The national post is about to tender for its sorting halls. It wants a machine that lifts letter trays and small parcels out of roll cages and sets them on the belts, two shifts a day. I want us to bid with a floor-mounted six-axis industrial robot arm, 300 a year. It has to handle 10 kg, gripper included, with the load's centre up to 80 mm ahead of the tool flange and 50 mm off its axis. Reach is 1,650 mm from the base axis to the wrist centre. The base should swing at least 135° each way. Base, shoulder and elbow need 90°/s or better, the three wrist axes 240°/s. Placing must repeat within 0.5 mm.

The halls already have four M16 anchors on a 300 mm square, and their grippers fit ISO 9409-1-50-4-M6. Our existing cabinet will run the arm: six 220 V servo drives, the two largest for 2 kW each. The gripper needs air at 6 bar and an eight-wire cable, brought at least as far as the elbow. Their hoists limit us to 190 kg, and parked it must pass under a conveyor at 1,600 mm. There is paper dust everywhere and the wrist gets wiped down wet, so IP54 there and IP40 for the rest.

The tender gives a lot of weight to upkeep. Their own fitters must be able to change wear parts and reset the joints' zero on site with hand tools, and the arm must still know its position after a month without power. If an axis overruns at full speed, only small replaceable parts may suffer. We're machine builders: at this volume we can't tie ourselves to dies or permanent moulds, and two fitters with one hoist have to put each arm together.

**Design reasoning**

**What the load asks of each joint**

The worst case is the arm stretched level. The load then hangs 1.64 m from the shoulder: 10 kg × 9.81 × 1.64 = 161 N m. The links add an estimated 450 N m, so J2 must hold about 610 N m all day. The elbow, J3, holds 96 N m of load and some 130 N m of forearm and wrist, about 225 in all. J4 and J5 see the load 194 mm from the wrist centre, 19 N m, and about 2 N m of the wrist itself. J6 sees 5 N m. J1 lifts nothing, but it must start and stop an estimated 115 kg m².

**How the reach is divided**

The shoulder stands 200 mm ahead of the base axis and 475 mm above the floor. The upper arm is 665 mm long. The forearm runs 772 mm ahead of the elbow and 140 mm above it, which is 785 mm in a straight line. Together that is 1,650 mm. Parked, with the upper arm upright, the top is at 1,421 mm. Moving another 200 mm of reach into the upper arm would put it at 1,621 mm, too high for the conveyor.

**Where the drives sit**

A parallel link could move J3's drive down to the shoulder. That drive weighs 9.4 kg, so at 665 mm it costs J2 only 61 N m. A rod, a crank and their bearings are a poor trade for that, and the drive goes in the elbow.

The wrist motors could also sit in the elbow and drive through concentric shafts, but those would fill the forearm's centre, where the cables must pass. Two 1.2 kg motors in the wrist housing load J3 by only 13 N m, so they go there.

The upper arm hangs on one side of the turret, with J2's motor on the other side, in line with its reducer. The elbow brings the forearm back into line with the base axis.

**Motors and reducers**

J1 to J3 take cycloidal reducers, whose main bearings also carry the links. The wrist takes the slimmer strain wave units.

- J1: a 2 kW, 6.4 N m servo through 120:1. The reducer limits it to 490 N m rated. The peak of 1,200 N m reaches 110°/s in about 0.2 s.
- J2: the same servo through 129:1. 6.4 × 129 × 0.8 = 660 N m, against 610.
- J3: 2.4 × 126 × 0.8 = 240 N m, against 225.
- J4: 400 W through a 24:32 belt and 50:1. The reducer allows 50 N m, against 21.
- J5: 200 W through 80:1. The reducer allows 24 N m, against 21.
- J6: 200 W through 50:1. The reducer allows 20 N m, against 5.

J4's output bearing allows 580 N m of tilt. J3's peak asks an estimated 400.

**An open centre in the base**

Fifteen lines must cross J1. With a motor on the axis they would have to wrap round the 370 mm drum and travel about a metre over 310°. So the motor stands 108 mm to one side and drives a hollow reducer through a 23:85 gear pair, and the lines rise through a tube of 44 mm bore. Over 600 mm of free length, 155° is a twist of 260° a metre, and the cable is rated for 360°.

J4 does the same on a smaller scale. Four wrist cables run through a sleeve of 22 mm bore that keeps them off the fast drive tube, and twist by 300° a metre.

**Links and castings**

Without dies, sand casting suits 300 a year. Patterns have 1° of draft on most walls, and machined faces carry about 3 mm of stock. Base and turret are ductile iron, because their weight loads neither shoulder nor elbow. The base's deck is a cone rising 48 mm from hub to drum, which stiffens it against tilting.

Upper arm, elbow housing and forearm are A356, aged to T6. The upper arm is a closed box about 120 mm wide at the waist and 82 mm deep, with walls of 6 to 7 mm. J2's peak of 1,500 N m bends it to less than 20 MPa, so stiffness and casting practice set the walls. Its core hangs on two holes, which are milled to 50 mm and plugged afterwards.

At the shoulder 23 M8 screws clamp the arm at 18 kN each. Friction at 0.15 holds 2,800 N m. Nine M10 at the elbow hold 1,400 N m, against a peak of 600.

**The wrist**

J5's belt drives a reducer in one cheek of the fork. J6's belt drives a cross shaft on J5's axis, then a pair of mitre gears and the reducer in the nose. Bending J5 therefore turns J6 by one fiftieth, which the controller must take out. The tilting body is milled from a block, shafts and flanges are turned, and plates and lids are laser cut.

**When an axis overruns**

J1's stop is a steel frame that bends when a screw head strikes it. J2 and J3 hit polyurethane on steel blocks, and dowels take the blow. J2's 260 J squeeze a 40 mm buffer to half its length, with an estimated peak of 35 kN. The stops are set to meet at ±169° for J1, −82° and 142° for J2, and −76° and 152° for J3.

**Bought parts and supply**

Servos with brakes and absolute encoders, reducers, belts, bearings, mitre gears, seals and connectors are bought. Two lithium cells feed the encoders through a diode each, so one can be changed while the other holds the position. The diodes aren't in the model yet. Air and tool cable end in fittings on the elbow. Corrugated conduit carries the trunk across shoulder and elbow.

**Assembly and service**

The J1 reducer and centre gear go under the turret. The turret is lowered on to the base and screwed from beneath. J1's motor, J2's drive and the upper arm follow. The elbow is built on a bench and hoisted on, and the forearm goes on with eight M8 screws. Last, a floor sheet is screwed under the base, from the same side as the turret's screws, and lids close the turret's lifting holes.

For a new J4 belt the fitter opens the elbow's hatch and rear cover, unplugs four wrist cables and draws their ends back through the bulkhead. With the sleeve's rear bush off, the belt passes over them. At each axis a 3 mm gauge blade enters slots in both links to reset zero.

**Check against the brief**

- Payload 10 kg at the stated offset: not shown yet. By estimate J3 has only about 6% of its rated torque in hand and J2 8%, so the links must be weighed. If they are too heavy, a higher ratio can buy torque with spare speed. Two-shift life is to be tested.
- Reach 1,650 mm: met.
- Base swing ±135°: met, ±155°.
- Speeds: met. The slowest main axis does 110°/s against 90, the slowest wrist axis 273°/s against 240. J5's motor then turns at 4,000 rpm, above its rated 3,000 but below its limit of 5,000.
- Repeatability 0.5 mm: to be tested. The J1 gears' play alone is 0.24 / 85 / 32.5 × 1,650 = 0.14 mm at the wrist on reversal.
- Anchors, tool flange and cabinet: met in size, with 18 mm holes on a 300 mm square, four M6 on a 50 mm circle, two 2 kW servos and four smaller. Whether the anchors and J1's bearing hold J2's overrun, 35 kN × 0.128 m = 4,500 N m, must be worked out.
- Air and eight wires to the elbow: met. Beyond it they run outside the forearm.
- Mass under 190 kg: met by estimate, 170 kg, to be weighed.
- Height under 1,600 mm: met, 1,421 mm.
- IP54 at the wrist: to be tested. The J4 sleeve also opens into the elbow, which only needs IP40, so it must get a seal round its cables.
- IP40 for the rest: missed. The base drum's rim stands 7 mm off the floor, so a 2 mm sheet closes the drum from beneath, on a ledge milled inside the rim. The turret's two lifting holes are 40 mm wide, and each has a screwed lid. But the turret is open where the cables leave the tube, so dust reaches the cables and, down the tube, the backup board. Before release a cover must close this opening, with its cable grommet past the clip that ends the twist, so that the cables keep their 600 mm. The model doesn't have it: its shape round J1's motor must be worked out. Every other gap then has to keep out IP40's 1 mm test wire. The 2 mm one between drum and turret doesn't, and needs a sealing ring.
- Wear parts and zero by hand tools: met for belts, cells, buffers and stop post. It isn't shown for seals, reducers and the cables through J1: with the base bolted down the floor sheet can't come off, so the way to the clip under the deck must be worked out.
- A month without power: met in capacity, but the backup board still needs its diodes. 8.5 Ah / 0.2 mA is 42,500 hours from one cell.
- Overrun without harm to the main structure: to be tested on J1, J3 and J2's rear stop. The buffer forces are estimates, and J3's lower stop begins only 1° past its travel. J2's forward stop misses: at 142° the elbow's axis would stand at 475 − 524 = −49 mm, so the floor is struck first. Its lug must move to stop the arm above that, and J2's travel, now 140°, must end before the new stop. J4 to J6 have no stops beyond the controller's limits. J4 would overtwist the wrist's cables and J6 the gripper's lines, which can be replaced, but J5 would drive the tool flange into the fork: missed there. Before release J5 needs a replaceable buffer at each end of its swing, which the model doesn't have. Its size, and the travel it costs, must be worked out from the energy at 300°/s.
- No dies or permanent moulds: met. The gaskets are cut on a knife plotter, since even cheap steel-rule dies would be dies. The castings are poured in sand, and no other part that we make needs a mould.
- Assembly by two fitters with one hoist: to be tested on the first arm.

Two more weak spots remain. The screw heads press on the aluminium with about 230 MPa, so the joints' preload must be checked after running in. If it has dropped, a steel plate must spread the load. The forearm's near lower rim is hard to feed in the mould, so the first casting should be sectioned there.

design.py (build123d, millimetres) builds the pieces and their assembly, and ends with product, the parts list, where each made piece names the folder of its shop programs. Its other words: bodies: what moves as one, the first standing still; joins: how the copies of a body hold; joints: a tree, each at 0 in the pose drawn; couples: gears, screws, belts and cables; cables: drawn only; order: each copy with the way it comes from, and how far; show: about six seconds of the product at work; stands: false if it is held, hung or bolted down; mounted: what a wall, door or bench holds; carries: the load of its use; yearly: how many are made in a year; spec: the ratings, loads, sizes and flows of such a product; drives: what moves each axis; tools: tool points with their payload; unit: two parts of one bought reducer or screw. Part 1 of 5:

FILE: design.py
"""Six-axis handling robot, 10 kg at 1,650 mm: RV reducers on J1 to J3, belts and strain wave reducers in the wrist."""

from functools import cache
from math import acos, asin, atan2, cos, degrees, dist, hypot, pi, radians, sin, sqrt, tan
from typing import NamedTuple

from build123d import *


def polar(r, angle):
    return r * cos(radians(angle)), r * sin(radians(angle))


def ring(pcd, count, start=0):
    return [polar(pcd / 2, start + 360 * k / count) for k in range(count)]


def corners(u, v):
    return [(u, v), (-u, v), (-u, -v), (u, -v)]


def mirrored(spots):
    """The same spots, seen from the other side."""
    return [(-u, v) for u, v in spots]


def symmetric(side):
    return side + mirrored(side)[::-1]


def about(centre, spots):
    return [(centre[0] + u, centre[1] + v) for u, v in spots]


# Faces, named by the way they look. On the four upright ones v is up; the near side is -y.
def top(z, x=0, y=0):
    return Plane((x, y, z), (1, 0, 0), (0, 0, 1))


def under(z, x=0, y=0):
    return Plane((x, y, z), (-1, 0, 0), (0, 0, -1))


def near(y, x=0, z=0):
    return Plane((x, y, z), (1, 0, 0), (0, -1, 0))


def far(y, x=0, z=0):
    return Plane((x, y, z), (-1, 0, 0), (0, 1, 0))


def front(x, y=0, z=0):
    return Plane((x, y, z), (0, 1, 0), (1, 0, 0))


def rear(x, y=0, z=0):
    return Plane((x, y, z), (0, -1, 0), (-1, 0, 0))


class Holes(NamedTuple):
    """Like holes in one face. kind: drill, tap, ream, sink (flat floor), bore (milled) or seat (a fit). lead: chamfer at the mouth. fine: a fine thread's pitch."""

    face: Plane
    spots: list
    d: float
    depth: float
    kind: str = "drill"
    through: bool = False
    lead: float = 0
    fine: float = 0


class Slot(NamedTuple):
    """A keyway, a dowel's slot or a zero mark: round-ended, along the x of its face and about its origin."""

    face: Plane
    length: float
    width: float
    depth: float


class Flat(NamedTuple):
    """A milled face, w by h with corners r, about its plane's origin; all within stock above it is cut away. island: a diameter that is left."""

    face: Plane
    w: float
    h: float
    r: float = 0
    stock: float = 7
    island: float = 0


class Scallops(NamedTuple):
    """Screw seats d wide that open to a rim; each spot has the angle in which it opens."""

    face: Plane
    spots: list
    angles: list
    d: float
    depth: float


class Clip(NamedTuple):
    """A P-clip: its bore, and where the bore's centre lies, over the tab and beside the screw."""

    bore: float
    rise: float
    reach: float


class Servo(NamedTuple):
    frame: float
    corner: float
    flange: float
    pilot: tuple
    pcd: float
    screw: int
    shaft: tuple  # diameter, length, shoulder
    key: float
    end_screw: int
    stack: tuple  # where stator, brake and encoder end, behind the flange
    encoder: float
    sockets: tuple  # for power and encoder: behind the flange, size, height of the box, height of the plug


class Cycloid(NamedTuple):
    outside: float
    pilot: float
    carrier: float
    levels: tuple  # from the seat: back of the pilot, flange, nose, output face
    bore: float


class Wave(NamedTuple):
    case: list
    output: float
    face: float
    shaft: float
    hollow: float = 0
    floor: float = 3  # the case's back wall


# ---- Axes
J2_X, J2_Z = 200, 475
ARM_LENGTH, ELBOW_RISE, FOREARM_LENGTH, NOSE_LENGTH = 665, 140, 772, 107
J3_Z = J2_Z + ARM_LENGTH
J4_Z = J3_Z + ELBOW_RISE
J5_X = J2_X + FOREARM_LENGTH

# ---- Shop standards
DRAFT, STOCK, LEAD = 1, 3, 0.5
PLAY = 0.04  # off the diameter of a pilot
# One ring of each bearing is pressed and the other slides: off the bore for a pressed outer ring (N7), on the bore for a sliding one (H7), on a journal (k5)
TIGHT, SLIDE, SNUG = 0.015, 0.02, 0.01
FLOAT = 0.5  # at the shoulder of a bearing that carries no thrust
CORD, GLAND = 2, (1.5, 2.7)  # O-rings, and the depth and width of their grooves: 25% squeeze
PITCH = {3: 0.5, 4: 0.7, 5: 0.8, 6: 1, 8: 1.25, 10: 1.5, 12: 1.75, 16: 2}
TAP_DRILL = {3: 2.5, 4: 3.3, 5: 4.2, 6: 5, 8: 6.8, 10: 8.5, 12: 10.2, 16: 14}
CLEAR = {3: 3.4, 4: 4.5, 5: 5.5, 6: 6.6, 8: 9, 10: 11, 16: 18}
CLOSE = {8: 8.4, 10: 10.5}  # ISO 273 fine, for the widest seat under heads that bear on the links
FINE = 1  # pitch of the M8 unions and sockets
HEAD = {3: 5.5, 4: 7, 5: 8.5, 6: 10, 8: 13, 10: 16, 16: 24}  # ISO 4762
CENTRE = [(0, 0)]
ZERO_W, ZERO_DEPTH = 3, 3  # at each axis's zero, one gauge blade enters a slot in both links

# ---- Bought drives
# Outside sizes, flanges, pilots and ratios are the catalogue's
SERVO_2000 = Servo(130, 38, 13, (110, 5), 145, 8, (22, 55, 7), 6, 6, (142, 197, 247), 78, ((102, 38, 91, 112), (221, 37, 68, 80)))
SERVO_750 = Servo(80, 24, 8, (70, 3), 90, 6, (19, 35, 5), 6, 6, (85, 120, 145), 70, ((70, 20, 46, 56), (133, 18, 44, 54)))
SERVO_400 = Servo(60, 17, 7, (50, 3), 70, 5, (14, 30, 3), 5, 5, (72, 102, 124), 54, ((58, 16, 34, 44), (113, 16, 34, 44)))
SERVO_200 = SERVO_400._replace(stack=(52, 82, 104), sockets=((40, 16, 34, 44), (93, 16, 34, 44)))
RV_50C = Cycloid(222, 182, 150, (-17, 22, 45, 51), 57)
RV_80N = Cycloid(189, 160, 125, (-26, 24, 42, 48), 26)
RV_42N = Cycloid(159, 133, 104, (-22.5, 20, 37, 43), 26)
WAVE_32 = Wave([(116, -5, 0), (142, 0, 36)], 117, 42, 45, 36, 8)  # its bearing allows 580 N m of tilt; forearm and payload ask 400 when J3 gives its peak
WAVE_20 = Wave([(94, -8, 0), (72, 0, 15)], 56, 20, 17)
WAVE_17 = Wave([(56, -12, 0), (79, 0, 16), (63, 16, 34)], 38, 37, 14)
J1_RATIO, J2_RATIO, J3_RATIO, J4_RATIO, J5_RATIO, J6_RATIO = 32.54, 129, 126, 50, 80, 50
BEARING_6812, BEARING_6808, BEARING_6902 = (60, 78, 10), (40, 52, 7), (15, 28, 7)
TUBE_SEAL, MOTOR_SEAL, WRIST_SEAL = (50, 65, 8), (40, 55, 8), (20, 30, 5)  # DIN 3760
CARRIER_RING, HUB_RING, DRAIN_RING, SEAL_WASHER = 62, 28, 10, (10, 1)  # bores of O-rings; copper washer under the input gears' screws

# ---- Screw circles
J1_CASE_SCREWS, J1_OUT_SCREWS, GEAR_SCREWS, TUBE_SCREWS = ring(204, 8, 22.5), ring(120, 9, 90), ring(92, 6), ring(70, 4, 45)
J2_CASE_SCREWS, J3_CASE_SCREWS = ring(174, 16, 11.25), ring(146, 16, 11.25)
CLUSTERS, J2_OUT_R, J3_OUT_R = (90, 210, 330), (51, 37), 43
J2_OUT_SCREWS = [polar(J2_OUT_R[0], a + 16 * k) for a in CLUSTERS for k in range(-2, 3) if (a, k) != (90, 0)] + [polar(J2_OUT_R[1], a + 22 * k) for a in CLUSTERS for k in (-1, 0, 1)]
J3_OUT_SCREWS = [polar(J3_OUT_R, a + 23 * k) for a in CLUSTERS for k in (-1, 0, 1)]
J1_DOWEL, J2_DOWEL, J3_DOWEL = [polar(60, 150)], [polar(J2_OUT_R[0], 90)], [polar(27, 210)]  # pressed into the carriers' pillars
DOWEL_SLOT = (11, 11)  # length along the radius, and depth: the pilot centres each link, and the dowel only clocks it
J2_DRAIN, J3_DRAIN = [(0, -39)], [(0, 25)]
# Grease is pumped through each reducer: at J1 up from under the carrier, at J2 from the top of the boss, at J3 from under the motor
J1_INLET, J2_INLET_Y, J3_INLET, SPOT_FACE = [polar(60, 350)], -35, [(0, -55)], (18, 2)
J4_CASE_SCREWS, FOREARM_SCREWS = ring(132, 12, 15), ring(124, 8, 22.5)
J4_OUT_SCREWS = ring(100, 16, 11.25)
J5_CASE_SCREWS, J5_OUT_SCREWS, TRUNNION_SCREWS = ring(84, 8, 22.5), ring(32, 6), ring(51, 6, 30)
J6_CASE_SCREWS, J6_OUT_SCREWS = ring(71, 8, 22.5), ring(22, 6)
J5_DOWEL, J6_DOWELS, OUTPUT_DOWEL, DOWEL_SUNK = [polar(16, 90)], [polar(11, a) for a in (90, 210)], (4, 10), 5.5  # size, and how far it enters the output

# ---- Base, about the foot of J1
DRUM_R, DRUM_Z, BASE_WALL, BASE_PARTING = 185, (7, 224), 7, 14
FOOT_SQUARE, FOOT_R, FOOT_ROOT, FOOT_T, GUSSET_T, GUSSET_Z = 300, 36, (168, 51), 23, 10, 66
BOX_X, BOX_HALF, BOX_TOP, BOX_RIM = -257, 126, 168, 16
LUG_X, LUG_Z, LUG_D, LUG_Y = 73, 105, 37, 190
DECK_Z, DECK_RISE, HUB_R, HUB_Z = (141, 151), 48, 84, (139, 165)  # the deck is a cone from the hub up to the drum, stiff against tilting
BASE_MARK, BASE_MARK_X, BASE_MARK_Z = (24, 20), 179.5, 203
FLOOR_Z, FLOOR_R, FLOOR_EAR, FLOOR_SCREWS = 10, 180.5, 7, ring(368, 4, 45)  # a sheet closes the drum from beneath; its ears reach into the feet
PANEL_T, PANEL_Z = 5, (BASE_PARTING + BOX_TOP) / 2
PANEL_SCREWS = corners(116, 69)
POWER_AT, SIGNAL_AT, AIR_AT, TOOL_AT, EARTH_AT = (0, 0), (48, -52), (-45, -53), (-68, -53), (92, -56)  # on the panel, from behind
NIPPLE_AT, FITTING_L = (-91, -53), 32  # J1's grease inlet; the thread of a bulkhead fitting
EARTH_BAR, EARTH_BAR_AT, EARTH_BAR_WAYS = (76, 9, 7), (58, 60), [6 * k - 24 for k in range(9)]
EARTH_BAR_SCREWS = [(-33, 0), (33, 0)]
POWER_SCREWS = [(POWER_AT[0] + u, POWER_AT[1] + v) for u, v in corners(16, 41.5)]  # size 10B bulkhead housing
POWER_WINDOW, SIGNAL_HOLE = (35, 66), 23
SIGNAL_SCREWS = [(SIGNAL_AT[0] + u, SIGNAL_AT[1] + v) for u, v in corners(12, 12)]
CELL_D, CELL_L, CELLS_AT = 26.2, 50, (-68, 12)  # ER26500
FOAM_T, FOAM_GAP, FOAM_W, FOAM_END = 3, 2, 20, (10, 16)  # the pad under each cell: floor free and squeezed, width, ends
HUB_EARTH, LUG_T = (76, 0), 1
BOARD, BOARD_AT, BOARD_SCREWS, BOARD_LIFT = (56, 44, 1.6), (68, 25), corners(23, 17), 8
BOARD_PLUGS = [(-13, 7), (-13, -7), (13, 0)]  # two cells and the outlet

# ---- J1 gearing
J1_SEAT = 212
MODULE, GEAR_TEETH, PINION_TEETH, BACKLASH = 2, 85, 23, 0.12
J1_MOTOR_Y, J1_MOTOR_Z = MODULE * (GEAR_TEETH + PINION_TEETH) / 2, 303
GEAR_Z, GEAR_W, GEAR_PILOT, GEAR_BORE, PULLER_HOLES = 250, 15, 66, 54, ring(140, 2, 90)
PINION_W, PINION_L, PINION_HUB, END_WASHER = 18.5, 48.5, 35, (30, 3)
J1_BEARING_Z, TUBE_SEAL_Z = GEAR_Z + GEAR_W + 2, 281
TUBE_D, TUBE_BORE, TUBE_L, TUBE_FLANGE, TUBE_LEAD = TUBE_SEAL[0], 44, 152, (84, 5), 1
LINER_BORE, LINER_L, LINER_RIM = 38, 10, 4

# ---- Turret, about the foot of J1
DISC_R, DISC_Z, TURRET_WALL = 189, (226, 243), 8
TUB_R, TUB_HALF, TUB_TOP, TUB_FRONT, LID_T = 186, 112, 292, -73, 2
SWEEP = [(TUB_FRONT, 296), (37, 360), (102, 470)]
CHIN = [(281, 425), (184, 275)]
CHEEK = [(-15, -TUB_HALF), (62, -82), (108, -82), (184, -48)]
TOWER_FAR, TOWER_REAR, SHOULDER_R = 12, 100, 96
J2_SEAT, J2_MOTOR_Y = -85, 14
GEARBOX_R, GEARBOX_TOP, MOTOR_PAD = 99, 278, 67
BADGE_X, BADGE_TOP, BADGE_Y = (-47, 34), 318, -116
LIFT_HOLE, LIFT_D = (145, 286), 40
LIFT_LID, LIFT_SCREWS = (16, 25), [(0, -27), (0, 27)]  # the lid's length between centres, and its end radius
J2_STOP_R, J2_STOP_ANGLES, J2_STOP_SIZE, J2_STOP_Y, J2_STOP_TAPER = 128, (210, 270), (38, 28), -126, 3  # the size is that of the lugs' tips
BUTTRESS_R, BUTTRESS_ANGLES, BUTTRESS_Y = (85, 152), ((180, 226), (255, 310)), (-44, -20)  # inside the tower they tie each lug to the shoulder boss
MAST, MAST_Y = [(102, 554), (102, 440), (200, 440), (200, 565), (152, 613), (131, 600), (128, 554)], -8
BRACE_X, BRACE_REACH, BRACE_TOP = 112, 118, 322  # the rib behind the tower
NOSE_X, NOSE_R, NOSE_HALF, NOSE_Z, TAB_X = 210, 14, 32, (241, 244), -197  # NOSE_Z: the tops of its neck and its boss
TUB_SCREWS = [(x, y) for x in (-146, -82) for y in (-103, 103)]
TUB_RIBS, TUB_RIB_R = [(x, y) for x in (-141, -81) for y in (-109, 109)], 6
J1_GREASE = [polar(70, -45), polar(70, 200)]  # outlets
J2_FLOOR, J2_ZERO_ANGLE = -10, J2_STOP_ANGLES[1]  # behind the reducer

# ---- Upper arm, about J2
ARM_SEAT = J2_SEAT - RV_80N.levels[3]
ARM_FAR, ARM_PARTING, ARM_FLOOR, ARM_RIM, ARM_NEAR, ARM_WALL = ARM_SEAT + 3, -148, -153, -168, -212, 6
ARM_R = (94.5, 81)
ARM_EDGES = [(-59, 222, 1000), (-53, 380, 1000), (-61, 550, 800)], [(70, 195, 1000), (64, 350, 1000), (67, 600, 150)]  # rear and front: x, z, radius
ARM_SLOPES = (-20, 135, ARM_LENGTH - 112, ARM_LENGTH + 10)
RECESS_R, POCKET_R, POCKET_END, POCKET_HALF = (83, 71), (92, 80), (130, 108), (66, 56)
PAD_Z, PAD_SIZE, PAD_PITCH = (172, 524), (50, 24), 29
ARM_MIDDLE = 5
CORE_PLUG_Z, CORE_PLUG_D, CORE_PLUG_L, CORE_PLUG_OVERSIZE = (205, 480), 50, 4, 0.25
ARM_CLAMP_Z, ARM_EARTH, ARM_FACED = (385, 440), (48, 413), (162, 127)
PAD_HOLES = [(ARM_MIDDLE + way * PAD_PITCH / 2, z) for z in PAD_Z for way in (-1, 1)]

# ---- Crash stops, behind the controller's limits. Each takes the stretched arm with its payload at top speed; post, buffers and pad are renewed after that
# J1, from 169 degrees each way: the head of the stop screw sways a mild steel frame, whose legs take 210 J in 11 mm at 25 kN.
# The legs lean outward
POST_X, POST_T, POST_Z, POST_HALF, POST_BEAM = -NOSE_X, 20, (170, 220), 28, 9
POST_FOOT, POST_LEG, POST_LEAN, POST_PAD_T, STOP_WASHER = (128, 14), 6, 15, 14, (24, 2)
POST_SCREWS, POST_SINK = [(0, y) for y in (-54, -37, 37, 54)], (14, 8)
# J2, from -82 and 142 degrees: 260 J squeeze a buffer to half its length, at 35 kN; the lugs yield from 44 kN. J3, from -76 and 152 degrees; folded down, it is at rest before the wrist reaches the turret. Dowels take the blow
SHOULDER_BUFFER, ELBOW_BUFFER, STOP_PAD = (40, 40, 40), (30, 40, 14), (30, 40, 8)  # polyurethane
ELBOW_BUFFER_BEVEL = (19, 12)  # keeps the buffer's outer corner within the upper arm's front edge
BLOCK_T, BLOCK_SINK, BLOCK_R, BLOCK_ANGLES = 45, (18, 15), 110, (223.5, 301)
BLOCK_SCREWS, BLOCK_DOWELS = [polar(BLOCK_R, a) for a in (245, 263, 281)], [polar(BLOCK_R, a) for a in (254, 272)]
STOP_LEAN, STOP_BACK, STOP_FLANK = 24, 30, (103, 159)  # the flanks of the J2 block hold the buffers square to the lugs' way
STOP_SCREWS, STOP_DOWELS = [(0, 118), (-20, 146), (0, 146), (20, 146)], [(-10, 132), (10, 132)]
ARM_DOWEL, STOP_DOWEL = (8, 20), (10, 30)

# ---- Elbow, about J3
J3_SEAT, J3_MOTOR_Y, ELBOW_BOSS_R, ELBOW_COLLAR_R = ARM_SEAT + RV_42N.levels[3], 14, 83, 90
ELBOW_X, ELBOW_Z, ELBOW_HALF, ELBOW_WALL, ELBOW_CROWN = (-69, 120), (68, 273), 80, 6, 40
NECK_R, NECK_X, NECK_BORE = 75, 152, WAVE_32.case[0][0]
J3_FLOOR, J3_PAD_R = -8, 64  # behind the reducer, and under the motor
ELBOW_GUSSET = [(77, -36), (138, 64)]
RIB_X, RIB_W, RIB_HALF, RIB_TOP, RIB_PITCH = (-14, 74), 31, 62, 281, 96
PORT, PORT_D = (0, 201), 40
HARNESS_PORT, HOLDER_SCREWS, MOTOR_PORT, MOTOR_PORT_D = (50, 118), corners(22, 22), (94, 101), 22  # in the far wall: the harness goes in, J3's two cables come out
# A hand reaches the J4 motor's plugs and the tool's fittings through the far wall
ELBOW_HATCH_AT, ELBOW_HATCH, ELBOW_HATCH_Y, ELBOW_WINDOW, ELBOW_HATCH_SCREWS = (53, 196), (108, 88), 82, (84, 64), corners(48, 38)
# Behind it the wrist's own harness is plugged to the trunk, so that the J4 belt can pass over its ends. The sockets stand in an angle 30 x 20 x 3
RAIL_W, RAIL_H, RAIL_T, RAIL_L = 30, 20, 3, 86
RAIL_TOP, RAIL_SCREWS, RAIL_SINK = 171, [(-22, 13), (22, 13)], (6.5, 3.5)
WRIST_SOCKETS = {name: (22 * k - 33, 19) for k, name in enumerate(("J5 power", "J6 encoder", "J6 power", "J5 encoder"))}
M12_D, M12_TAIL, M12_SOCKET_L, M12_THREAD, M12_PLUG_L = 15, 9, 12, 8, 32  # IEC 61076-2 circular connectors
KEY_HOLE = (-44.5, ELBOW_RISE)  # the way to the large pulley's set screw
SECTOR_ROOT, SECTOR_TIP, SECTOR_Y = ((91, 133), (25, 68)), ((101, 130), (26, 67)), -120  # radii and angles
SECTOR_BACK, SECTOR_BACK_Y = ((70, 136), (0, 98)), -58  # inside, the wall is thickened from the boss to the sector's rim
POINTER_ANGLE, POINTER_R, POINTER_W, POINTER_SCREWS = 46, (82, 129), 28, [(120, -9), (120, 9)]
OUTLET_X, OUTLET_Y, OUTLET_Z, OUTLET_TOP = 138, 50, (221, 236), 244
OUTLET_BOSS_X, OUTLET_BOSS = 131, (12, 4)
NECK_PLUG, EARTH_SCREW = (128, 101), (74, 178)  # lets out grease that weeps from J4; a spare earth point for the tool
BULKHEAD_X, GRIP_R, GRIP_ANGLE = (-32, -20), 54, -42  # the wrist's cables pass the bulkhead here, beside J4
BULKHEAD_HOLDS = [polar(50, a) for a in (45, 135, 300, 345)]  # for the screws that hold the casting on its fixture
BULKHEAD_HOLE = about((0, ELBOW_RISE), [polar(GRIP_R, GRIP_ANGLE)])[0]
HOOD_HALF, HOOD_Z, HOOD_DEPTH, HOOD_R, HOOD_WALL, EAR_T = 76, (68, 264), 28, 32, 4, 4
HOOD_MIDDLE = sum(HOOD_Z) / 2
HOOD_SCREWS = [(0, 267), (0, 63)] + [(u, v) for u in (-74, 74) for v in (121, 212)]
HOOD_EARS = (90, -90, 180, 180, 0, 0)  # the way each one points

# ---- J4, along the forearm from the neck
RING_D, J4_FLANGE_X, J4_FLANGE_T = 141, 201, 12
J4_HUB_D, J4_PILOT, J4_SINK, FOREARM_PILOT, FOREARM_DOWEL = 114, (60, 3), (9.5, 6), 88, [(0, 62)]
MARK_FLAT, RING_MARK, FLANGE_MARK = 68.5, (37, 20, 26), (11, 34)
# The sleeve is a steel tube, fast in the J4 flange and carried behind in a bush, 1.5 clear of the drive tube
SLEEVE_D, SLEEVE_BORE, SLEEVE_X, SLEEVE_HUB_X, SLEEVE_PLAY = 25, 22, (-68.5, 433), 207, 0.2
SLEEVE_HUB, SLEEVE_BOSS, SLEEVE_HUB_SCREWS = (68, 5), (32, 16), ring(58, 3, 90)
SLEEVE_HEAD_T, SLEEVE_LAP, SLEEVE_GAP = 5, 22, 12  # the head is a fork, welded along the tube; it carries a clip ahead of the tube's end
GRIP_D, GRIP_SCREWS = 46, ring(37, 3)
BUSH_D, BUSH_T, BUSH_L, BUSH_LIP = 82, 4, 8.5, 3
STANDOFFS, STANDOFF_L, KEEPER_R, KEEPER_BORE = [polar(36, a) for a in (15, 165, 270)], 30, 30, 47
INSERT_D, INSERT_T, INSERT_SEAT, INSERT_PITCH = 30, 5, 4.2, 8  # the split rubber that grips the wrist's cables in the bulkhead
DRIVE_D, DRIVE_BORE, DRIVE_END, DRIVE_SPIGOT, DRIVE_KEY, J4_INPUT_L = 43, 28, WAVE_32.hollow, 20, 4, 25

# ---- Belt drives, HTD 5M x 9
BELT_PITCH, BELT_W, BELT_BACK, BELT_LINE, BELT_TOOTH_R = 5, 9, 1.6, 0.57, 1.5
GROOVE_DEPTH, GROOVE_R, GROOVE_FLANK, GROOVE_TIP_R = 2.16, 1.56, 7, 0.48  # the HTD 5M pulley groove: depth, root radius, lean of each flank, tip radius
SMALL_TEETH, LARGE_TEETH = 24, 32
PULLEY_L, PULLEY_FACE, PULLEY_RIM, WASHER_T, KEY_L = 21, 12, 3.5, 2, 14
SMALL_HUB, LARGE_HUB, PULLEY_GRUB_Z = 26, 48, 3.5
PULLEY_LIFT = SERVO_200.shaft[1] - PULLEY_L  # a motor's pulley lies against the washer on its shaft's end, and a set screw keeps it there
DRIVE_X = (BULKHEAD_X[0] - PULLEY_LIFT - PULLEY_L, NECK_X - J4_INPUT_L + DRIVE_SPIGOT - 1)
J4_CENTRES, J5_CENTRES, J6_CENTRES = 80, 260, 165
PLATE, PLATE_SLOTS, SLOT_TRAVEL = (66, 96, 5), corners(23, 40), 4
WINDOW, WINDOW_NOTCH = (68, 64), (26, 47)

# ---- Forearm and wrist, about the wrist centre
FOREARM_X, FOREARM_FLANGE_T = J4_FLANGE_X + J4_FLANGE_T - FOREARM_LENGTH, 18
FOREARM_R, FOREARM_WALL = 47, 6
OVAL_L, OVAL_R, OVAL_HALF, OVAL_RIM = 287, 73, 74, 11
WEB_Y, J5_SEAT, FORK_HALF, FORK_X = (49, 56), 58, 43, -82
COVER_R, COVER_DEPTH, COVER_WALL, COVER_SEAT, COVER_SCREW_R, COVER_PITCH, GASKET_T = 71.5, 24, 4, 6, 66.5, 82, 1
GASKET_GAP = 0.85
COVER_STATIONS = [(COVER_PITCH * k, a) for k in (-1.5, -0.5, 0.5, 1.5) for a in (-90, 90)] + [(way * OVAL_L / 2, 90 - 90 * way + a) for way in (-1, 1) for a in (-45, 0, 45)]
COVER_SCREWS = [about((x, 0), [polar(COVER_SCREW_R, a)])[0] for x, a in COVER_STATIONS]
HATCH_X, HATCH, HATCH_Z, HATCH_T, HATCH_SCREWS, HATCH_WINDOW = -222, (92, 92), 73, 2, corners(41, 41), (68, 68)
CLIP_WINDOW_X, CLIP_WINDOW_D = -308, 72  # under the far cover, the way to the sleeve's clip
TILT_R, TILT_HALF, J6_SEAT, TILT_NOSE, TILT_BORE, TILT_FLOOR = 40, 40, 55, 18, 42, -30
WRIST_MARK, WRIST_MARK_AT, WRIST_MARK_SCREWS = (36, 14), (-13, -48.5, 71), [(-13, -2), (13, -2)]
WRIST_GREASE = [(9, 0)]  # in on top, out underneath
PULLEY_Y, SHIM_T, TRUNNION_PILOT = J5_SEAT + PULLEY_LIFT, 1, 11
MITRE_MODULE, MITRE_TEETH, MITRE_FACE, MITRE_BACK, MITRE_BORE, MITRE_HUB = 1.5, 20, 6, 28, 10, 24
MITRE_KEY, MITRE_KEY_L, MITRE_KEY_Z = 3, 10, 21.5
TOOL_D, TOOL_T, TOOL_PCD, TOOL_RECESS = 63, 17, 50, (31.5, 10.5)  # ISO 9409-1-50-4-M6; 6.5 of the recess stays free over the screws' heads

# ---- Saddles for the harness and the cells: inside width, inside height, length, screw pitch
SHEET_T, BEND_R = 1.5, 1.5
HARNESS_SADDLE, CELL_SADDLE = (33, 33, 16, 59), (2 * CELL_D + 1, CELL_D + FOAM_GAP, CELL_L - 10, 80)
MAST_CLAMP, MAST_HEADING = (164, 579), 30

# ---- Harness
HARNESS_CLIP, WRIST_CLIP, CLIP_W, CLIP_T, CLIP_BOSS = Clip(25, 15.5, 22), Clip(13, 9.5, 16), 15, 2, 20  # the lining closes on the packed bundle
# The wrist's four cables lie in a square, with this side in their clip. Each: its corner of the square, and where it turns down in the elbow
WRIST_PITCH, WRIST_LANES = 5.4, {"J6 power": (-45, (-4, 47, 243)), "J5 power": (45, (6, 34, 257)), "J6 encoder": (135, (-8, 39, 250)), "J5 encoder": (225, (-14, 55, 236))}
# Through J1 the bundle rises aslant to a clip on the tower, and hangs free under the deck in half a coil
TURRET_CLIP, TURRET_CLIP_RISE, BASE_CLIP = (100, 385), 38, (-20, -155, 70)
COIL_BEND, WAIST_Z, COIL_X, COIL_Z = 75, (119, 306), 90, 46  # WAIST_Z: where it leaves the axis; then the coil's front and its lowest corner
CONDUIT_D, CONDUIT_BEND, BUNDLE_BEND, HOLDER_SOCKET = 28, 86, 34, (24, 42)  # corrugated conduit NW 23 round the trunk
# Each line: diameter, place in the bundle through J1, and place in the trunk that goes up the arm.
LINES = {
    "J1 power": (8, (0.7, 8.6), None), "J1 encoder": (5, (7, 7.1), None), "J2 power": (8, (-6.6, 5.4), None), "J2 encoder": (5, (4.1, 3.1), None),
    "J3 power": (7, (9.1, 0), (-0.9, -7.4)), "J3 encoder": (5, (4.6, -4), (-2, -1.5)), "J4 power": (6, (-1.1, 1.2), (5.9, -5.3)), "J4 encoder": (5, (2.1, -9.8), (-7.1, 4)),
    "J5 power": (6, (-3.3, -9), (-1.1, 7.9)), "J5 encoder": (5, (-3.7, -3.5), (3, -0.6)), "J6 power": (6, (-9.5, -0.9), (7.5, 2.6)), "J6 encoder": (5, (-7.9, -6.2), (4.4, 7.2)),
    "air": (4, (0.4, -5.5), (-2.6, 3)), "tool": (4, (6.4, -8.4), (-8, -1)), "earth": (4, (9, -5.5), (-7, -5)),
}
GROMMET_SPREAD = 1.35
GROMMET_HOLES = {name: (GROMMET_SPREAD * spot[0], GROMMET_SPREAD * spot[1]) for name, (*_, spot) in LINES.items() if spot and name != "earth"}
MOTOR_PORT_HOLES = {"J3 power": (0, -3.5), "J3 encoder": (0, 4.5)}


# ================================================================ Features that many pieces share


def polygon(points, radius=0):
    with BuildSketch() as outline:
        with BuildLine():
            Polyline(*points, close=True)
        make_face()
        if radius:
            fillet(outline.vertices(), radius)
    face = outline.sketch.face()
    return face if face.normal_at().Z > 0 else -face


def oblong(u0, u1, v0, v1, radius=0):
    return polygon([(u0, v0), (u1, v0), (u1, v1), (u0, v1)], radius)


def centred(size, radius):
    return oblong(-size[0] / 2, size[0] / 2, -size[1] / 2, size[1] / 2, radius)


def ring_sector(radii, angles, corner):
    with BuildSketch() as outline:
        with BuildLine():
            for r in radii:
                ThreePointArc(*[polar(r, a) for a in (angles[0], sum(angles) / 2, angles[1])])
            for angle in angles:
                Line(*[polar(r, angle) for r in radii])
        make_face()
        fillet(outline.vertices(), corner)
    face = outline.sketch.face()
    return face if face.normal_at().Z > 0 else -face


def disc(r, at=(0, 0)):
    with BuildSketch() as outline:
        with Locations(at):
            Circle(r)
    return outline.sketch.face()


def stadium(length, r, at=(0, 0), angle=0):
    with BuildSketch() as outline:
        with Locations(at):
            SlotCenterToCenter(length, 2 * r, rotation=angle)
    return outline.sketch.face()


def prism(outline, face, height, taper=0):
    """The outline, laid on a face and raised from it; its sides lean in by the taper."""
    with BuildPart() as solid:
        extrude(outline, height, dir=(0, 0, 1))
        if taper:
            draft(solid.faces().filter_by(lambda f: abs(f.normal_at().Z) < 0.5), Plane.XY, taper)
    return solid.part.moved(face.location)


def drafted(outline, parting, over, below, taper=DRAFT):
    """The outline, laid on a mould's parting and drawn in to both sides of it."""
    with BuildPart() as solid:
        add(prism(outline, Plane.XY, over, taper))
        add(prism(outline, Plane.XY, below, taper).mirror(Plane.XY))
    return solid.part.moved(parting.location)


def flank(steps, lead, way=1):
    """Radius against z along steps of (diameter, from, to), with a lead-in on each outside corner. way is -1 in a bore."""
    points = []
    for k, (d, z0, z1) in enumerate(steps):
        r = d / 2
        drops = [way * (d - steps[j][0]) / 2 if 0 <= j < len(steps) else d for j in (k - 1, k + 1)]
        a, b = (lead if drop > lead + 0.3 else drop if drop > lead else 0 for drop in drops)
        points += [(r - way * a, z0), (r, z0 + a)][not a:] + [(r, z1 - b), (r - way * b, z1)][: 1 + bool(b)]
    return [p for p, last in zip(points, [(-1, 0), *points]) if dist(p, last) > 0.001]


def spun(points):
    with BuildPart() as solid:
        revolve(Plane.XZ * polygon(points), Axis.Z)
    return solid.part


def turned(outside, inside=(), lead=LEAD):
    """A round piece along z, from the steps of its outside and of its bore."""
    bore = flank(inside, lead, -1) if inside else [(0, outside[0][1]), (0, outside[-1][2])]
    return spun(flank(outside, lead) + bore[::-1])


def pitch_of(holes):
    return holes.fine or PITCH[holes.d]


def tap_drill(holes):
    return holes.d - holes.fine if holes.fine else TAP_DRILL[holes.d]


def drilled_depth(holes):
    return holes.depth + (3 * pitch_of(holes) if holes.kind == "tap" and not holes.through else 0)


def hole_shape(holes):
    r, lead = holes.d / 2, holes.lead
    wall = ([(r + lead, 0), (r, -lead)] if lead else [(r, 0)]) + [(r, -holes.depth)]
    if drilled_depth(holes) > holes.depth:
        wall += [(tap_drill(holes) / 2, -holes.depth), (tap_drill(holes) / 2, -drilled_depth(holes))]
    return spun([(0, 0), *wall, (0, wall[-1][1])])


def places(face, spots, lift=0):
    return [face.location * Pos(u, v, lift) for u, v in spots]


def machine(*features):
    """Cuts flats, slots and holes from the piece that is being built."""
    flats, holes = [], []
    for f in features:
        if isinstance(f, Flat):
            outline = disc(f.r) if f.w == f.h == 2 * f.r else oblong(-f.w / 2, f.w / 2, -f.h / 2, f.h / 2, f.r)
            flats.append(prism(outline - disc(f.island / 2) if f.island else outline, f.face, f.stock))
        elif isinstance(f, Scallops):
            flats += [prism(stadium(2 * f.d, f.d / 2, about(spot, [polar(f.d, a)])[0], a), f.face.offset(-f.depth), f.depth) for spot, a in zip(f.spots, f.angles)]
        elif isinstance(f, Slot):
            holes.append(prism(stadium(f.length - f.width, f.width / 2), f.face.offset(-f.depth), f.depth + 1))
        else:
            shape = hole_shape(f)
            holes += [shape.moved(place) for place in places(f.face, f.spots)]
    for cutters in (flats, holes):
        if cutters:
            add(cutters, mode=Mode.SUBTRACT)


def finished(blank, cuts):
    """A casting or blank with the cuts of all its set-ups."""
    with BuildPart() as piece:
        add(blank)
        machine(*[feature for setup in cuts.values() for feature in setup])
    return piece.part


def round_flat(face, d, stock=7, island=0):
    return Flat(face, d, d, d / 2, stock, island)


def countersunk(holes):
    """Holes that stay open to the hand have their mouths broken."""
    return holes._replace(lead=LEAD)


def tapped(face, spots, size, depth, through=False, fine=0):
    return Holes(face, spots, size, depth, "tap", through, fine=fine)


def cleared(face, spots, size, depth, series=CLEAR):
    return Holes(face, spots, series[size], depth, "drill", True)


def reamed(face, spots, d, depth, through=False):
    return Holes(face, spots, d, depth, "ream", through)


def zero_slot(face, start, end, angle=0):
    """From one radius to another, about the face's origin."""
    return Slot(Plane(face.location * Rot(0, 0, angle) * Pos((start + end) / 2, 0)), end - start, ZERO_W, ZERO_DEPTH)


def dowel_slot(face, spots):
    """For a carrier's dowel: close on its flanks, and free along the radius from the face's origin."""
    [(u, v)], (length, depth) = spots, DOWEL_SLOT
    return Slot(Plane(face.location * Pos(u, v) * Rot(0, 0, degrees(atan2(v, u)))), length, ARM_DOWEL[0] + SLIDE, depth)


def seat(face, d, depth, through=False, lead=LEAD):
    return Holes(face, CENTRE, d, depth, "seat", through, lead)


def bore(face, d, depth, through=False, lead=0):
    return Holes(face, CENTRE, d, depth, "bore", through, lead)


def gland(face, ring_bore, spigot=False):
    """The recess for an O-ring that a face squeezes; round a spigot it needs a groove's width."""
    return bore(face, ring_bore + 2 * (GLAND[1] if spigot else CORD), GLAND[0])


def grease_port(face, spots, wall, fine=0):
    return [tapped(face, spots, 8, 10, fine=fine), Holes(face, spots, 5, wall, "drill", True)]


def clip_seat(clip, centre, along, normal):
    """The face under a clip's screw, from the centre of its bore and the run of its cables."""
    return Plane(Plane(centre, along, normal).location * Pos(0, -clip.reach, -clip.rise))


def motor_screws(servo):
    return ring(servo.pcd, 4, 45)


def edges_at(shape, axis, level):
    """The edges that lie in the plane square to an axis."""
    return shape.edges().filter_by(lambda e: all(abs((e @ t).dot(axis.direction) - level) < 0.01 for t in (0, 0.3, 0.5, 1)))


def edges_where(shape, test):
    return shape.edges().filter_by(lambda e: all(test(e @ t) for t in (0, 0.3, 0.5, 1)))


def window_outline(angle=0):
    """The way through a wall for a 60 mm servo and its sockets."""
    with BuildSketch() as outline:
        RectangleRounded(*WINDOW, 6)
        add(oblong(-WINDOW_NOTCH[0] / 2, WINDOW_NOTCH[0] / 2, 0, WINDOW_NOTCH[1], 6))
    return outline.sketch.face().rotate(Axis.Z, angle)


# ================================================================ Base

J1_DECK = J1_SEAT - RV_50C.levels[3]
ANCHORS, PANEL_FACE = corners(FOOT_SQUARE / 2, FOOT_SQUARE / 2), rear(BOX_X, z=PANEL_Z)
BASE_CLIP_FACE = clip_seat(HARNESS_CLIP, BASE_CLIP, (1, 0, 0), (0, 0, -1))
POST_FACE = top(POST_Z[0], POST_X)
BASE_CUTS = {
    "hub": [
        round_flat(under(HUB_Z[0]), 2 * HUB_R + 4, 3.5),
        gland(under(HUB_Z[0]), TUBE_D, True),
        cleared(under(HUB_Z[0]), J1_OUT_SCREWS, 10, HUB_Z[1] + STOCK - HUB_Z[0]),
        tapped(under(HUB_Z[0]), [*TUBE_SCREWS, HUB_EARTH], 5, 11),
        tapped(BASE_CLIP_FACE, CENTRE, 5, 11),
        *grease_port(under(HUB_Z[0]), J1_INLET, J1_DECK - HUB_Z[0], FINE),
    ],
    "feet": [
        Flat(under(0), 400, 400),
        round_flat(under(FLOOR_Z), 2 * FLOOR_R + 1, FLOOR_Z + STOCK + 1),
        Holes(under(0), FLOOR_SCREWS, 2 * FLOOR_EAR + 2, FLOOR_Z, "sink"),
        tapped(under(FLOOR_Z), FLOOR_SCREWS, 4, 8),
    ],
    "top": [
        round_flat(top(DRUM_Z[1]), 2 * DRUM_R + 44, island=2 * DRUM_R - 82),
        round_flat(top(HUB_Z[1]), 2 * HUB_R + 4),
        seat(top(HUB_Z[1]), RV_50C.carrier, HUB_Z[1] - J1_DECK),
        Flat(top(BASE_MARK_Z, BASE_MARK_X + 15), 30, 90, stock=DRUM_Z[1] - BASE_MARK_Z),
        Flat(POST_FACE, POST_T + 12, POST_FOOT[0] + 24, 10, STOCK + 1),
        gland(top(J1_DECK), CARRIER_RING),
        gland(top(J1_DECK, *mirrored(J1_INLET)[0]), DRAIN_RING),
        dowel_slot(top(J1_DECK), mirrored(J1_DOWEL)),
        seat(top(J1_DECK - GLAND[0]), TUBE_D, J1_DECK - HUB_Z[0] - 2 * GLAND[0], True),
    ],
    "panel": [Flat(PANEL_FACE, 270, 170)],
    "jig": [
        countersunk(cleared(top(FOOT_T), ANCHORS, 16, FOOT_T)),
        reamed(under(0), [(FOOT_SQUARE / 2 - 26, v) for v in (-FOOT_SQUARE / 2, FOOT_SQUARE / 2)], 8, FOOT_T, True),  # floor dowels
        *[countersunk(tapped(face, [(-LUG_X, LUG_Z), (LUG_X, LUG_Z)], 12, 15)) for face in (near(-LUG_Y), far(LUG_Y))],
        tapped(PANEL_FACE, PANEL_SCREWS, 5, 10),
        tapped(POST_FACE, POST_SCREWS, 8, POST_PAD_T, True),
    ],
}


FOOT_REACH = hypot(FOOT_SQUARE / 2, FOOT_SQUARE / 2)
FOOT_SPLAY = degrees(atan2(FOOT_ROOT[1], FOOT_REACH - FOOT_ROOT[0]) - asin(FOOT_R / hypot(FOOT_ROOT[1], FOOT_REACH - FOOT_ROOT[0])))


def foot():
    """One foot along +x."""
    reach, (root, half), (u, v) = FOOT_REACH, FOOT_ROOT, polar(FOOT_R, 90 - FOOT_SPLAY)
    with BuildSketch() as plan:
        with BuildLine():
            Polyline((reach + u, v), (root, half), (root, -half), (reach + u, -v))
            ThreePointArc((reach + u, -v), (reach + FOOT_R, 0), (reach + u, v))
        make_face()
    with BuildPart() as lug:
        add(drafted(plan.sketch.face(), top(BASE_PARTING), FOOT_T - BASE_PARTING, BASE_PARTING + STOCK))
        fillet(edges_at(lug, Axis.Z, FOOT_T).filter_by(lambda e: (e @ 0.5).X > root + 1), 2)
    return lug.part


def gussets():
    """The two that stand on that foot, along its edges."""
    root, half = FOOT_ROOT
    with BuildPart() as gusset:
        loft([Pos(0, 0, z) * oblong(4, length, -t / 2, t / 2) for z, length, t in ((FOOT_T - 1, 54, GUSSET_T), (GUSSET_Z, 9, GUSSET_T - 2))], ruled=True)
        fillet(gusset.edges().filter_by(lambda e: 0.3 < abs((e % 0.5).Z) < 0.9), 3)
    return [Pos(root, way * (half - GUSSET_T)) * Rot(0, 0, -way * FOOT_SPLAY) * gusset.part for way in (-1, 1)]


def deck_side(z, mouth_r, mouth_z):
    """The room between one face of the deck and one mouth of the drum."""
    rim_z = z + DECK_RISE
    with BuildPart() as room:
        add(spun([(0, z), (HUB_R - 6, z), (mouth_r - abs(mouth_z - rim_z) * tan(radians(DRAFT)), rim_z), (mouth_r, mouth_z), (0, mouth_z)]))
        fillet(edges_at(room, Axis.Z, rim_z), 5)
    return room.part


@cache
def base_room():
    """Under the deck, and on into the connector box."""
    with BuildPart() as room:
        add(prism(oblong(-BOX_HALF + BASE_WALL + 2, BOX_HALF - BASE_WALL - 2, BASE_PARTING + BASE_WALL, BOX_TOP - BASE_WALL, 8), front(BOX_X + BOX_RIM), 150))
        add(prism(disc(DRUM_R + 1), top(BASE_PARTING), 200, DRAFT), mode=Mode.SUBTRACT)
        add(prism(oblong(-POST_T, 60, -POST_FOOT[0] / 2 - 8, POST_FOOT[0] / 2 + 8, 8), POST_FACE.offset(-POST_PAD_T), POST_PAD_T), mode=Mode.SUBTRACT)
        add(prism(oblong(-BOX_HALF + BOX_RIM + 2, BOX_HALF - BOX_RIM - 2, BASE_PARTING + BASE_WALL, BOX_TOP - BASE_WALL, 8), front(BOX_X - 10), 36))
        add([prism(oblong(-90, 90, BASE_PARTING + BOX_RIM + 4, DECK_Z[0] - 8, 15), front(BOX_X + 20), 110), deck_side(DECK_Z[0], DRUM_R - BASE_WALL, -10)])
    return room.part


@cache
def base_casting():
    parting, inner = top(BASE_PARTING), DRUM_R - BASE_WALL
    with BuildPart() as box:
        add(prism(oblong(BOX_X - STOCK - 2, -100, -BOX_HALF, BOX_HALF), parting, BOX_TOP - BASE_PARTING, DRAFT))
        fillet(edges_at(box, Axis.Z, BOX_TOP).filter_by(Axis.X), 5)
        add(prism(centred((POST_T + 3, POST_FOOT[0] + 4), 4), top(BOX_TOP, POST_X), POST_Z[0] + STOCK - BOX_TOP, 2))
        fillet(edges_at(box, Axis.Z, BOX_TOP).filter_by(lambda e: abs((e @ 0.5).X - POST_X) < POST_T and abs((e @ 0.5).Y) < POST_FOOT[0] / 2 + 3), 2)
    with BuildPart() as base:
        add(drafted(disc(DRUM_R), parting, DRUM_Z[1] + STOCK - BASE_PARTING, BASE_PARTING - DRUM_Z[0]))
        for side in (near(-LUG_Y), far(LUG_Y)):
            with Locations(*places(side, [(-LUG_X, LUG_Z), (LUG_X, LUG_Z)])):
                add(spun([(0, 0), (LUG_D / 2 - 2, 0), (LUG_D / 2, -2), (LUG_D / 2 + 2, -40), (0, -40)]))
        fillet(base.edges().filter_by(GeomType.BSPLINE), 4)
        add(box.part)
        fillet(base.edges(Select.NEW).filter_by(lambda e: (e @ 0.5).Z > BASE_PARTING + 1), 3)
        for feature in (foot(), gussets()):
            with PolarLocations(0, 4, 45):
                add(feature)
        fillet(base.edges(Select.NEW).filter_by(lambda e: (e @ 0.5).X > -FOOT_SQUARE / 2), 2)
        add(base_room(), mode=Mode.SUBTRACT)
        add(prism(disc(CLIP_BOSS / 2 + 2), BASE_CLIP_FACE.offset(-92), 92, 2))
        fillet(base.edges(Select.NEW), 2)
        add(deck_side(DECK_Z[1], inner - 3, DRUM_Z[1] + STOCK + 1), mode=Mode.SUBTRACT)
        add(drafted(disc(HUB_R), top(DECK_Z[0] + 7), HUB_Z[1] + STOCK - DECK_Z[0] - 7, DECK_Z[0] + 7 - HUB_Z[0] + STOCK, 5))
        fillet(base.edges(Select.NEW), 3)
    return base.part


def make_base():
    return finished(base_casting(), BASE_CUTS)


# ================================================================ Turret

J1_MOTOR_FACE, J2_CASE_FACE, J2_MOTOR_FACE = top(J1_MOTOR_Z, y=J1_MOTOR_Y), near(J2_SEAT, J2_X, J2_Z), far(J2_MOTOR_Y, J2_X, J2_Z)
MAST_FACE = far(J2_MOTOR_Y, *MAST_CLAMP).rotated((0, 90 - MAST_HEADING, 0))
J2_INLET_FACE = top(J2_Z + SHOULDER_R - SPOT_FACE[1], J2_X, J2_INLET_Y)
SHAFT_WAY = MOTOR_SEAL[0] + 6  # at J2 it is bored with the reducer's seat, and the motor's pilot is set true to it
TURRET_CLIP_FACE = clip_seat(HARNESS_CLIP, (TURRET_CLIP[0], TOWER_FAR + HARNESS_CLIP.rise, TURRET_CLIP[1]), Vector(-1, 0, 0).rotate(Axis.Y, -TURRET_CLIP_RISE), (0, 1, 0))
SADDLE_SCREWS = [(-HARNESS_SADDLE[3] / 2, 0), (HARNESS_SADDLE[3] / 2, 0)]
GEARBOX_ROOF, TUBE_BOSS_Z = GEAR_Z + GEAR_W + 4, TUBE_SEAL_Z + TUBE_SEAL[2]
# The near lifting hole lies in the slanting part of the cheek
CHEEK_SLOPE = (CHEEK[3][1] - CHEEK[2][1]) / (CHEEK[3][0] - CHEEK[2][0])
LIFT_FACES = [
    Plane((LIFT_HOLE[0], CHEEK[2][1] + CHEEK_SLOPE * (LIFT_HOLE[0] - CHEEK[2][0]), LIFT_HOLE[1]), (1, CHEEK_SLOPE, 0), (CHEEK_SLOPE, -1, 0)),
    far(TOWER_FAR, *LIFT_HOLE),
]

TURRET_CUTS = {
    "under": [
        round_flat(under(J1_SEAT), 260),
        round_flat(under(DISC_Z[0]), 470, 18, island=228),
        seat(under(J1_SEAT), RV_50C.pilot, 20, lead=1),
        seat(under(GEARBOX_ROOF), BEARING_6812[1] + SLIDE, J1_BEARING_Z + BEARING_6812[2] + FLOAT - GEARBOX_ROOF, lead=1),
        bore(under(J1_BEARING_Z + BEARING_6812[2] + FLOAT), 72, 2 - FLOAT),
        zero_slot(top(DISC_Z[0]).rotated((180, 0, 0)), BASE_MARK_X - 4, BASE_MARK_X + 14),
        tapped(under(J1_SEAT), J1_CASE_SCREWS, 10, 20.5),
        tapped(under(DISC_Z[0], NOSE_X), CENTRE, 16, NOSE_Z[1] - DISC_Z[0], True),
    ],
    "top": [
        Flat(top(TUB_TOP, (TUB_FRONT - 230) / 2), 230 + TUB_FRONT, 290),
        Flat(J1_MOTOR_FACE, 140, 150, 10),
        gland(J1_MOTOR_FACE, SERVO_2000.pilot[0], True),
        seat(J1_MOTOR_FACE.offset(-GLAND[0]), SERVO_2000.pilot[0], 6 - GLAND[0]),
        bore(top(GEAR_Z, y=J1_MOTOR_Y), 58, 14),
        seat(top(TUBE_BOSS_Z), TUBE_SEAL[1], TUBE_SEAL[2], lead=1),
        bore(top(TUBE_SEAL_Z), TUBE_D + 6, 3, True),
        tapped(J1_MOTOR_FACE, motor_screws(SERVO_2000), 8, 15),
        tapped(top(TUB_TOP), TUB_SCREWS, 5, 10),
        Holes(J2_INLET_FACE.offset(SPOT_FACE[1]), CENTRE, *SPOT_FACE, "sink"),
        *grease_port(J2_INLET_FACE, CENTRE, 20),
    ],
    "near": [
        round_flat(J2_CASE_FACE, 2 * SHOULDER_R + 6, 4),
        seat(J2_CASE_FACE, RV_80N.pilot, 2 - RV_80N.levels[0], lead=1),
        seat(near(J2_FLOOR, J2_X, J2_Z), SHAFT_WAY, J2_MOTOR_Y + STOCK - J2_FLOOR, True, 0),
        zero_slot(near(J2_STOP_Y, J2_X, J2_Z), J2_STOP_R - 19, J2_STOP_R - 5, J2_ZERO_ANGLE),
        tapped(J2_CASE_FACE, J2_CASE_SCREWS, 8, 18),
        bore(near(CHEEK[2][1], *LIFT_HOLE), LIFT_D, 40, True),
    ],
    "far": [
        Flat(far(J2_MOTOR_Y, J2_X, J2_Z + 20), 230, 250),
        seat(J2_MOTOR_FACE, SERVO_2000.pilot[0], 6),
        seat(J2_MOTOR_FACE.offset(-6), MOTOR_SEAL[1], MOTOR_SEAL[2] + 4),
        tapped(J2_MOTOR_FACE, motor_screws(SERVO_2000), 8, 14),
        tapped(MAST_FACE, SADDLE_SCREWS, 5, 11),
        bore(far(TOWER_FAR, *LIFT_HOLE), LIFT_D, 12, True),
    ],
    "jig": [
        tapped(top(GEARBOX_TOP), J1_GREASE, 8, GEARBOX_TOP - GEARBOX_ROOF, True),
        tapped(TURRET_CLIP_FACE, CENTRE, 5, TURRET_WALL + 1, True),
        *[tapped(face, LIFT_SCREWS, 4, TURRET_WALL + 1, True) for face in LIFT_FACES],
    ],
}


def turret_side():
    with BuildSketch() as side:
        with BuildLine():
            ThreePointArc(*SWEEP)
            Polyline(SWEEP[2], (J2_X, J2_Z), *CHIN, (CHIN[1][0], DISC_Z[0] + 8), (-TUB_R - 6, DISC_Z[0] + 8), (-TUB_R - 6, SWEEP[0][1]), SWEEP[0])
        make_face()
    return side.sketch.face()


def turret_plan(inset=0, far_side=TOWER_FAR):
    """The turret's wall seen from above: round at the back, stepping in toward the shoulder."""
    with BuildSketch() as plan:
        add(polygon([(-250, -TUB_HALF + inset), *[(x - inset / 4, y + inset) for x, y in CHEEK], (320, CHEEK[3][1] + inset), (320, far_side), (-250, far_side)]))
        fillet(plan.vertices().filter_by(lambda v: -100 < v.X < 300), 20)
        add(oblong(-260, 0, -200, 200) - disc(TUB_R - inset), mode=Mode.SUBTRACT)
    return plan.sketch.face()


def turret_slab(outline, level):
    """A part of the turret's floor up to a level, with its upper edge rounded."""
    with BuildPart() as slab:
        add(prism(outline, top(DISC_Z[0] - 10), 40))
        add(prism(oblong(-250, 250, DISC_Z[0] - 5, level), near(0), 200, DRAFT), mode=Mode.INTERSECT)
        fillet(edges_where(slab, lambda p: p.Z > DISC_Z[0]).filter_by(lambda e: (e @ 0.5).Y < -0.1), 2.5)
        mirror(about=Plane.XZ)
    return slab.part


def stop_lug(angle, root):
    """It tapers from its root, deep in the buttress, to a rounded tip."""
    (x, z), (length, width), high = polar(J2_STOP_R, angle), J2_STOP_SIZE, root - J2_STOP_Y
    with BuildPart() as lug:
        add(prism(stadium(length - width, width / 2 + high * tan(radians(J2_STOP_TAPER)), (J2_X + x, J2_Z + z), angle + 90), near(root), high, J2_STOP_TAPER))
        fillet(edges_at(lug, Axis.Y, J2_STOP_Y), 3)
    return lug.part


@cache
def turret_casting():
    parting, floor, wall = near(0), top(DISC_Z[0]), TURRET_WALL
    with BuildSketch() as plan:
        Circle(DISC_R)
        add(oblong(0, DISC_R + 1, CHEEK[3][1] - 12, 12 - CHEEK[3][1]))  # under the tower's foot
        fillet(plan.vertices().filter_by(lambda v: v.X > 0), 5)
    with BuildPart() as plate:
        add(turret_slab(plan.sketch.face(), DISC_Z[1]))
        add(turret_slab(polygon([(145, -110), (NOSE_X + 4, 4 - NOSE_HALF), (NOSE_X + 4, NOSE_HALF - 4), (145, 110)], 4), NOSE_Z[0]))
        add(turret_slab(stadium(2 * (NOSE_HALF - NOSE_R), NOSE_R, (NOSE_X, 0), 90), NOSE_Z[1]))
        add(turret_slab(disc(NOSE_R, (TAB_X + NOSE_R, 0)), NOSE_Z[0]))
    with BuildPart() as tower:
        add(drafted(turret_side(), parting, TUB_HALF + 5, TOWER_FAR + 5))
        add(prism(turret_plan(), floor, 300), mode=Mode.INTERSECT)
        fillet(edges_where(tower, lambda p: p.Y < CHEEK[2][1] + 1 and p.Z > TUB_TOP).filter_by(lambda e: abs((e % 0.5).Z) > 0.2), 3)
    with BuildPart() as back:
        add(drafted(oblong(-TUB_R - 6, 10 - MOTOR_PAD, DISC_Z[0] + 8, SWEEP[0][1]), parting, 5, TUB_HALF + 5))
        add(prism(disc(TUB_R) & oblong(-250, 0, 0, TUB_HALF), floor, 100), mode=Mode.INTERSECT)
    with BuildPart() as brace:
        add(prism(oblong(BRACE_X - 6, BRACE_X + 6, DISC_Z[0] + 8, BRACE_TOP + 10), far(TOWER_FAR - 3, 2 * BRACE_X), BRACE_REACH, DRAFT))
        add(prism(polygon([(0, DISC_Z[0]), (BRACE_REACH + 15, DISC_Z[0]), (0, BRACE_TOP)]), front(0), 200), mode=Mode.INTERSECT)
    with BuildPart() as tub:
        add(prism(turret_plan(wall, TUB_HALF - wall), top(DISC_Z[1] - 2), 300))
        add(prism(polygon([(CHIN[0][0] - 10, CHIN[0][1]), (CHIN[1][0] - wall - 1, CHIN[1][1] + 3), (CHIN[1][0] - wall - 1, 200), (400, 200), (400, 600), (CHIN[0][0] - 10, 600)]), near(200), 400), mode=Mode.SUBTRACT)
        add(prism(oblong(TOWER_REAR, 400, TOWER_FAR - wall - 1, 200), floor, 400), mode=Mode.SUBTRACT)
        add([prism(ring_sector(BUTTRESS_R, angles, 8), near(y, J2_X, J2_Z), 70) for angles, y in zip(BUTTRESS_ANGLES, BUTTRESS_Y)], mode=Mode.SUBTRACT)
    with BuildPart() as badge:
        add(prism(oblong(*BADGE_X, DISC_Z[0] + 8, BADGE_TOP), near(-90), -90 - BADGE_Y, 3))
        add(prism(turret_side(), parting, 130, DRAFT), mode=Mode.INTERSECT)
    with BuildPart() as skirt:
        add(spun([(0, 0), (SHOULDER_R + 32, 0), (SHOULDER_R - 2, CHEEK[3][1] - J2_SEAT - 1), (0, CHEEK[3][1] - J2_SEAT - 1)]).moved(near(CHEEK[3][1] + 1, J2_X, J2_Z).location))
        add(prism(turret_side(), parting, 130, DRAFT) & prism(oblong(CHEEK[2][0], 400, 0, 600), parting, 130), mode=Mode.INTERSECT)
    with BuildPart() as gearbox:
        add(prism(disc(GEARBOX_R), top(DISC_Z[0] + 4), GEARBOX_TOP - DISC_Z[0] - 4))
        fillet(edges_at(gearbox, Axis.Z, GEARBOX_TOP), 6)
        add(prism(disc(46), top(GEARBOX_TOP), TUBE_BOSS_Z - GEARBOX_TOP, 15))
    with BuildPart() as pad:
        add(prism(oblong(-MOTOR_PAD, MOTOR_PAD, DISC_Z[0] + 8, J1_MOTOR_Z + STOCK + 1), far(J1_MOTOR_Y - MOTOR_PAD + 3), 2 * MOTOR_PAD - 6, DRAFT))
        fillet(edges_at(pad, Axis.Y, J1_MOTOR_Y + MOTOR_PAD - 3).filter_by(lambda e: abs((e % 0.5).Z) > 0.9), 12)
    with BuildPart() as turret:
        add([tower.part, back.part, badge.part, skirt.part])
        add(tub.part, mode=Mode.SUBTRACT)
        add([prism(disc(r, spot), top(DISC_Z[1] - 4), TUB_TOP + 6 - DISC_Z[1]) for r, spots in ((8.5, TUB_SCREWS), (TUB_RIB_R, TUB_RIBS)) for spot in spots])
        add(plate.part)
        fillet(turret.edges(Select.NEW).filter_by(lambda e: (e @ 0.5).Y < CHEEK[3][1] and hypot((e @ 0.5).X, (e @ 0.5).Y) < TUB_R - 15), 3)
        add([gearbox.part, pad.part, brace.part])
        add(prism(disc(117), top(J1_SEAT - 10), 25) & drafted(oblong(-130, 130, J1_SEAT - 5, DISC_Z[0] + 4), parting, 130, 130))
        add(drafted(disc(SHOULDER_R, (J2_X, J2_Z)), parting, STOCK - J2_SEAT, J2_MOTOR_Y + STOCK))
        add(drafted(polygon(MAST, 3), parting, -MAST_Y, J2_MOTOR_Y + STOCK))
        for angle, y in zip(J2_STOP_ANGLES, BUTTRESS_Y):
            add(stop_lug(angle, y - 4))
            fillet(turret.edges(Select.NEW).filter_by(lambda e: (e @ 0.5).Y < y - 5), 3)
        add(prism(disc(RV_80N.pilot / 2 - STOCK, (0, 0)), far(J2_SEAT - 5, J2_X, J2_Z), J2_FLOOR - J2_SEAT + 5, 1.5), mode=Mode.SUBTRACT)
        add(prism(disc(RV_50C.pilot / 2 - STOCK), top(J1_SEAT - 10), 30), mode=Mode.SUBTRACT)
        add(prism(disc(RV_50C.pilot / 2 + 0.5), top(J1_SEAT + 19), GEARBOX_ROOF - J1_SEAT - 19), mode=Mode.SUBTRACT)
        add(prism(disc(50), top(GEAR_Z - 4, y=J1_MOTOR_Y), 70), mode=Mode.SUBTRACT)
    return turret.part


def make_turret():
    return finished(turret_casting(), TURRET_CUTS)


# ================================================================ Upper arm

ARM_ENDS = ((0, RV_80N, J2_OUT_SCREWS, 8, J2_DOWEL, J2_DRAIN), (ARM_LENGTH, RV_42N, J3_OUT_SCREWS, 10, J3_DOWEL, J3_DRAIN))
ARM_CLAMP_FACES = [far(ARM_FAR, ARM_MIDDLE, z) for z in ARM_CLAMP_Z]
ARM_EARTH_FACE, ELBOW_END = far(ARM_FAR, *ARM_EARTH), far(ARM_FAR, z=ARM_LENGTH)
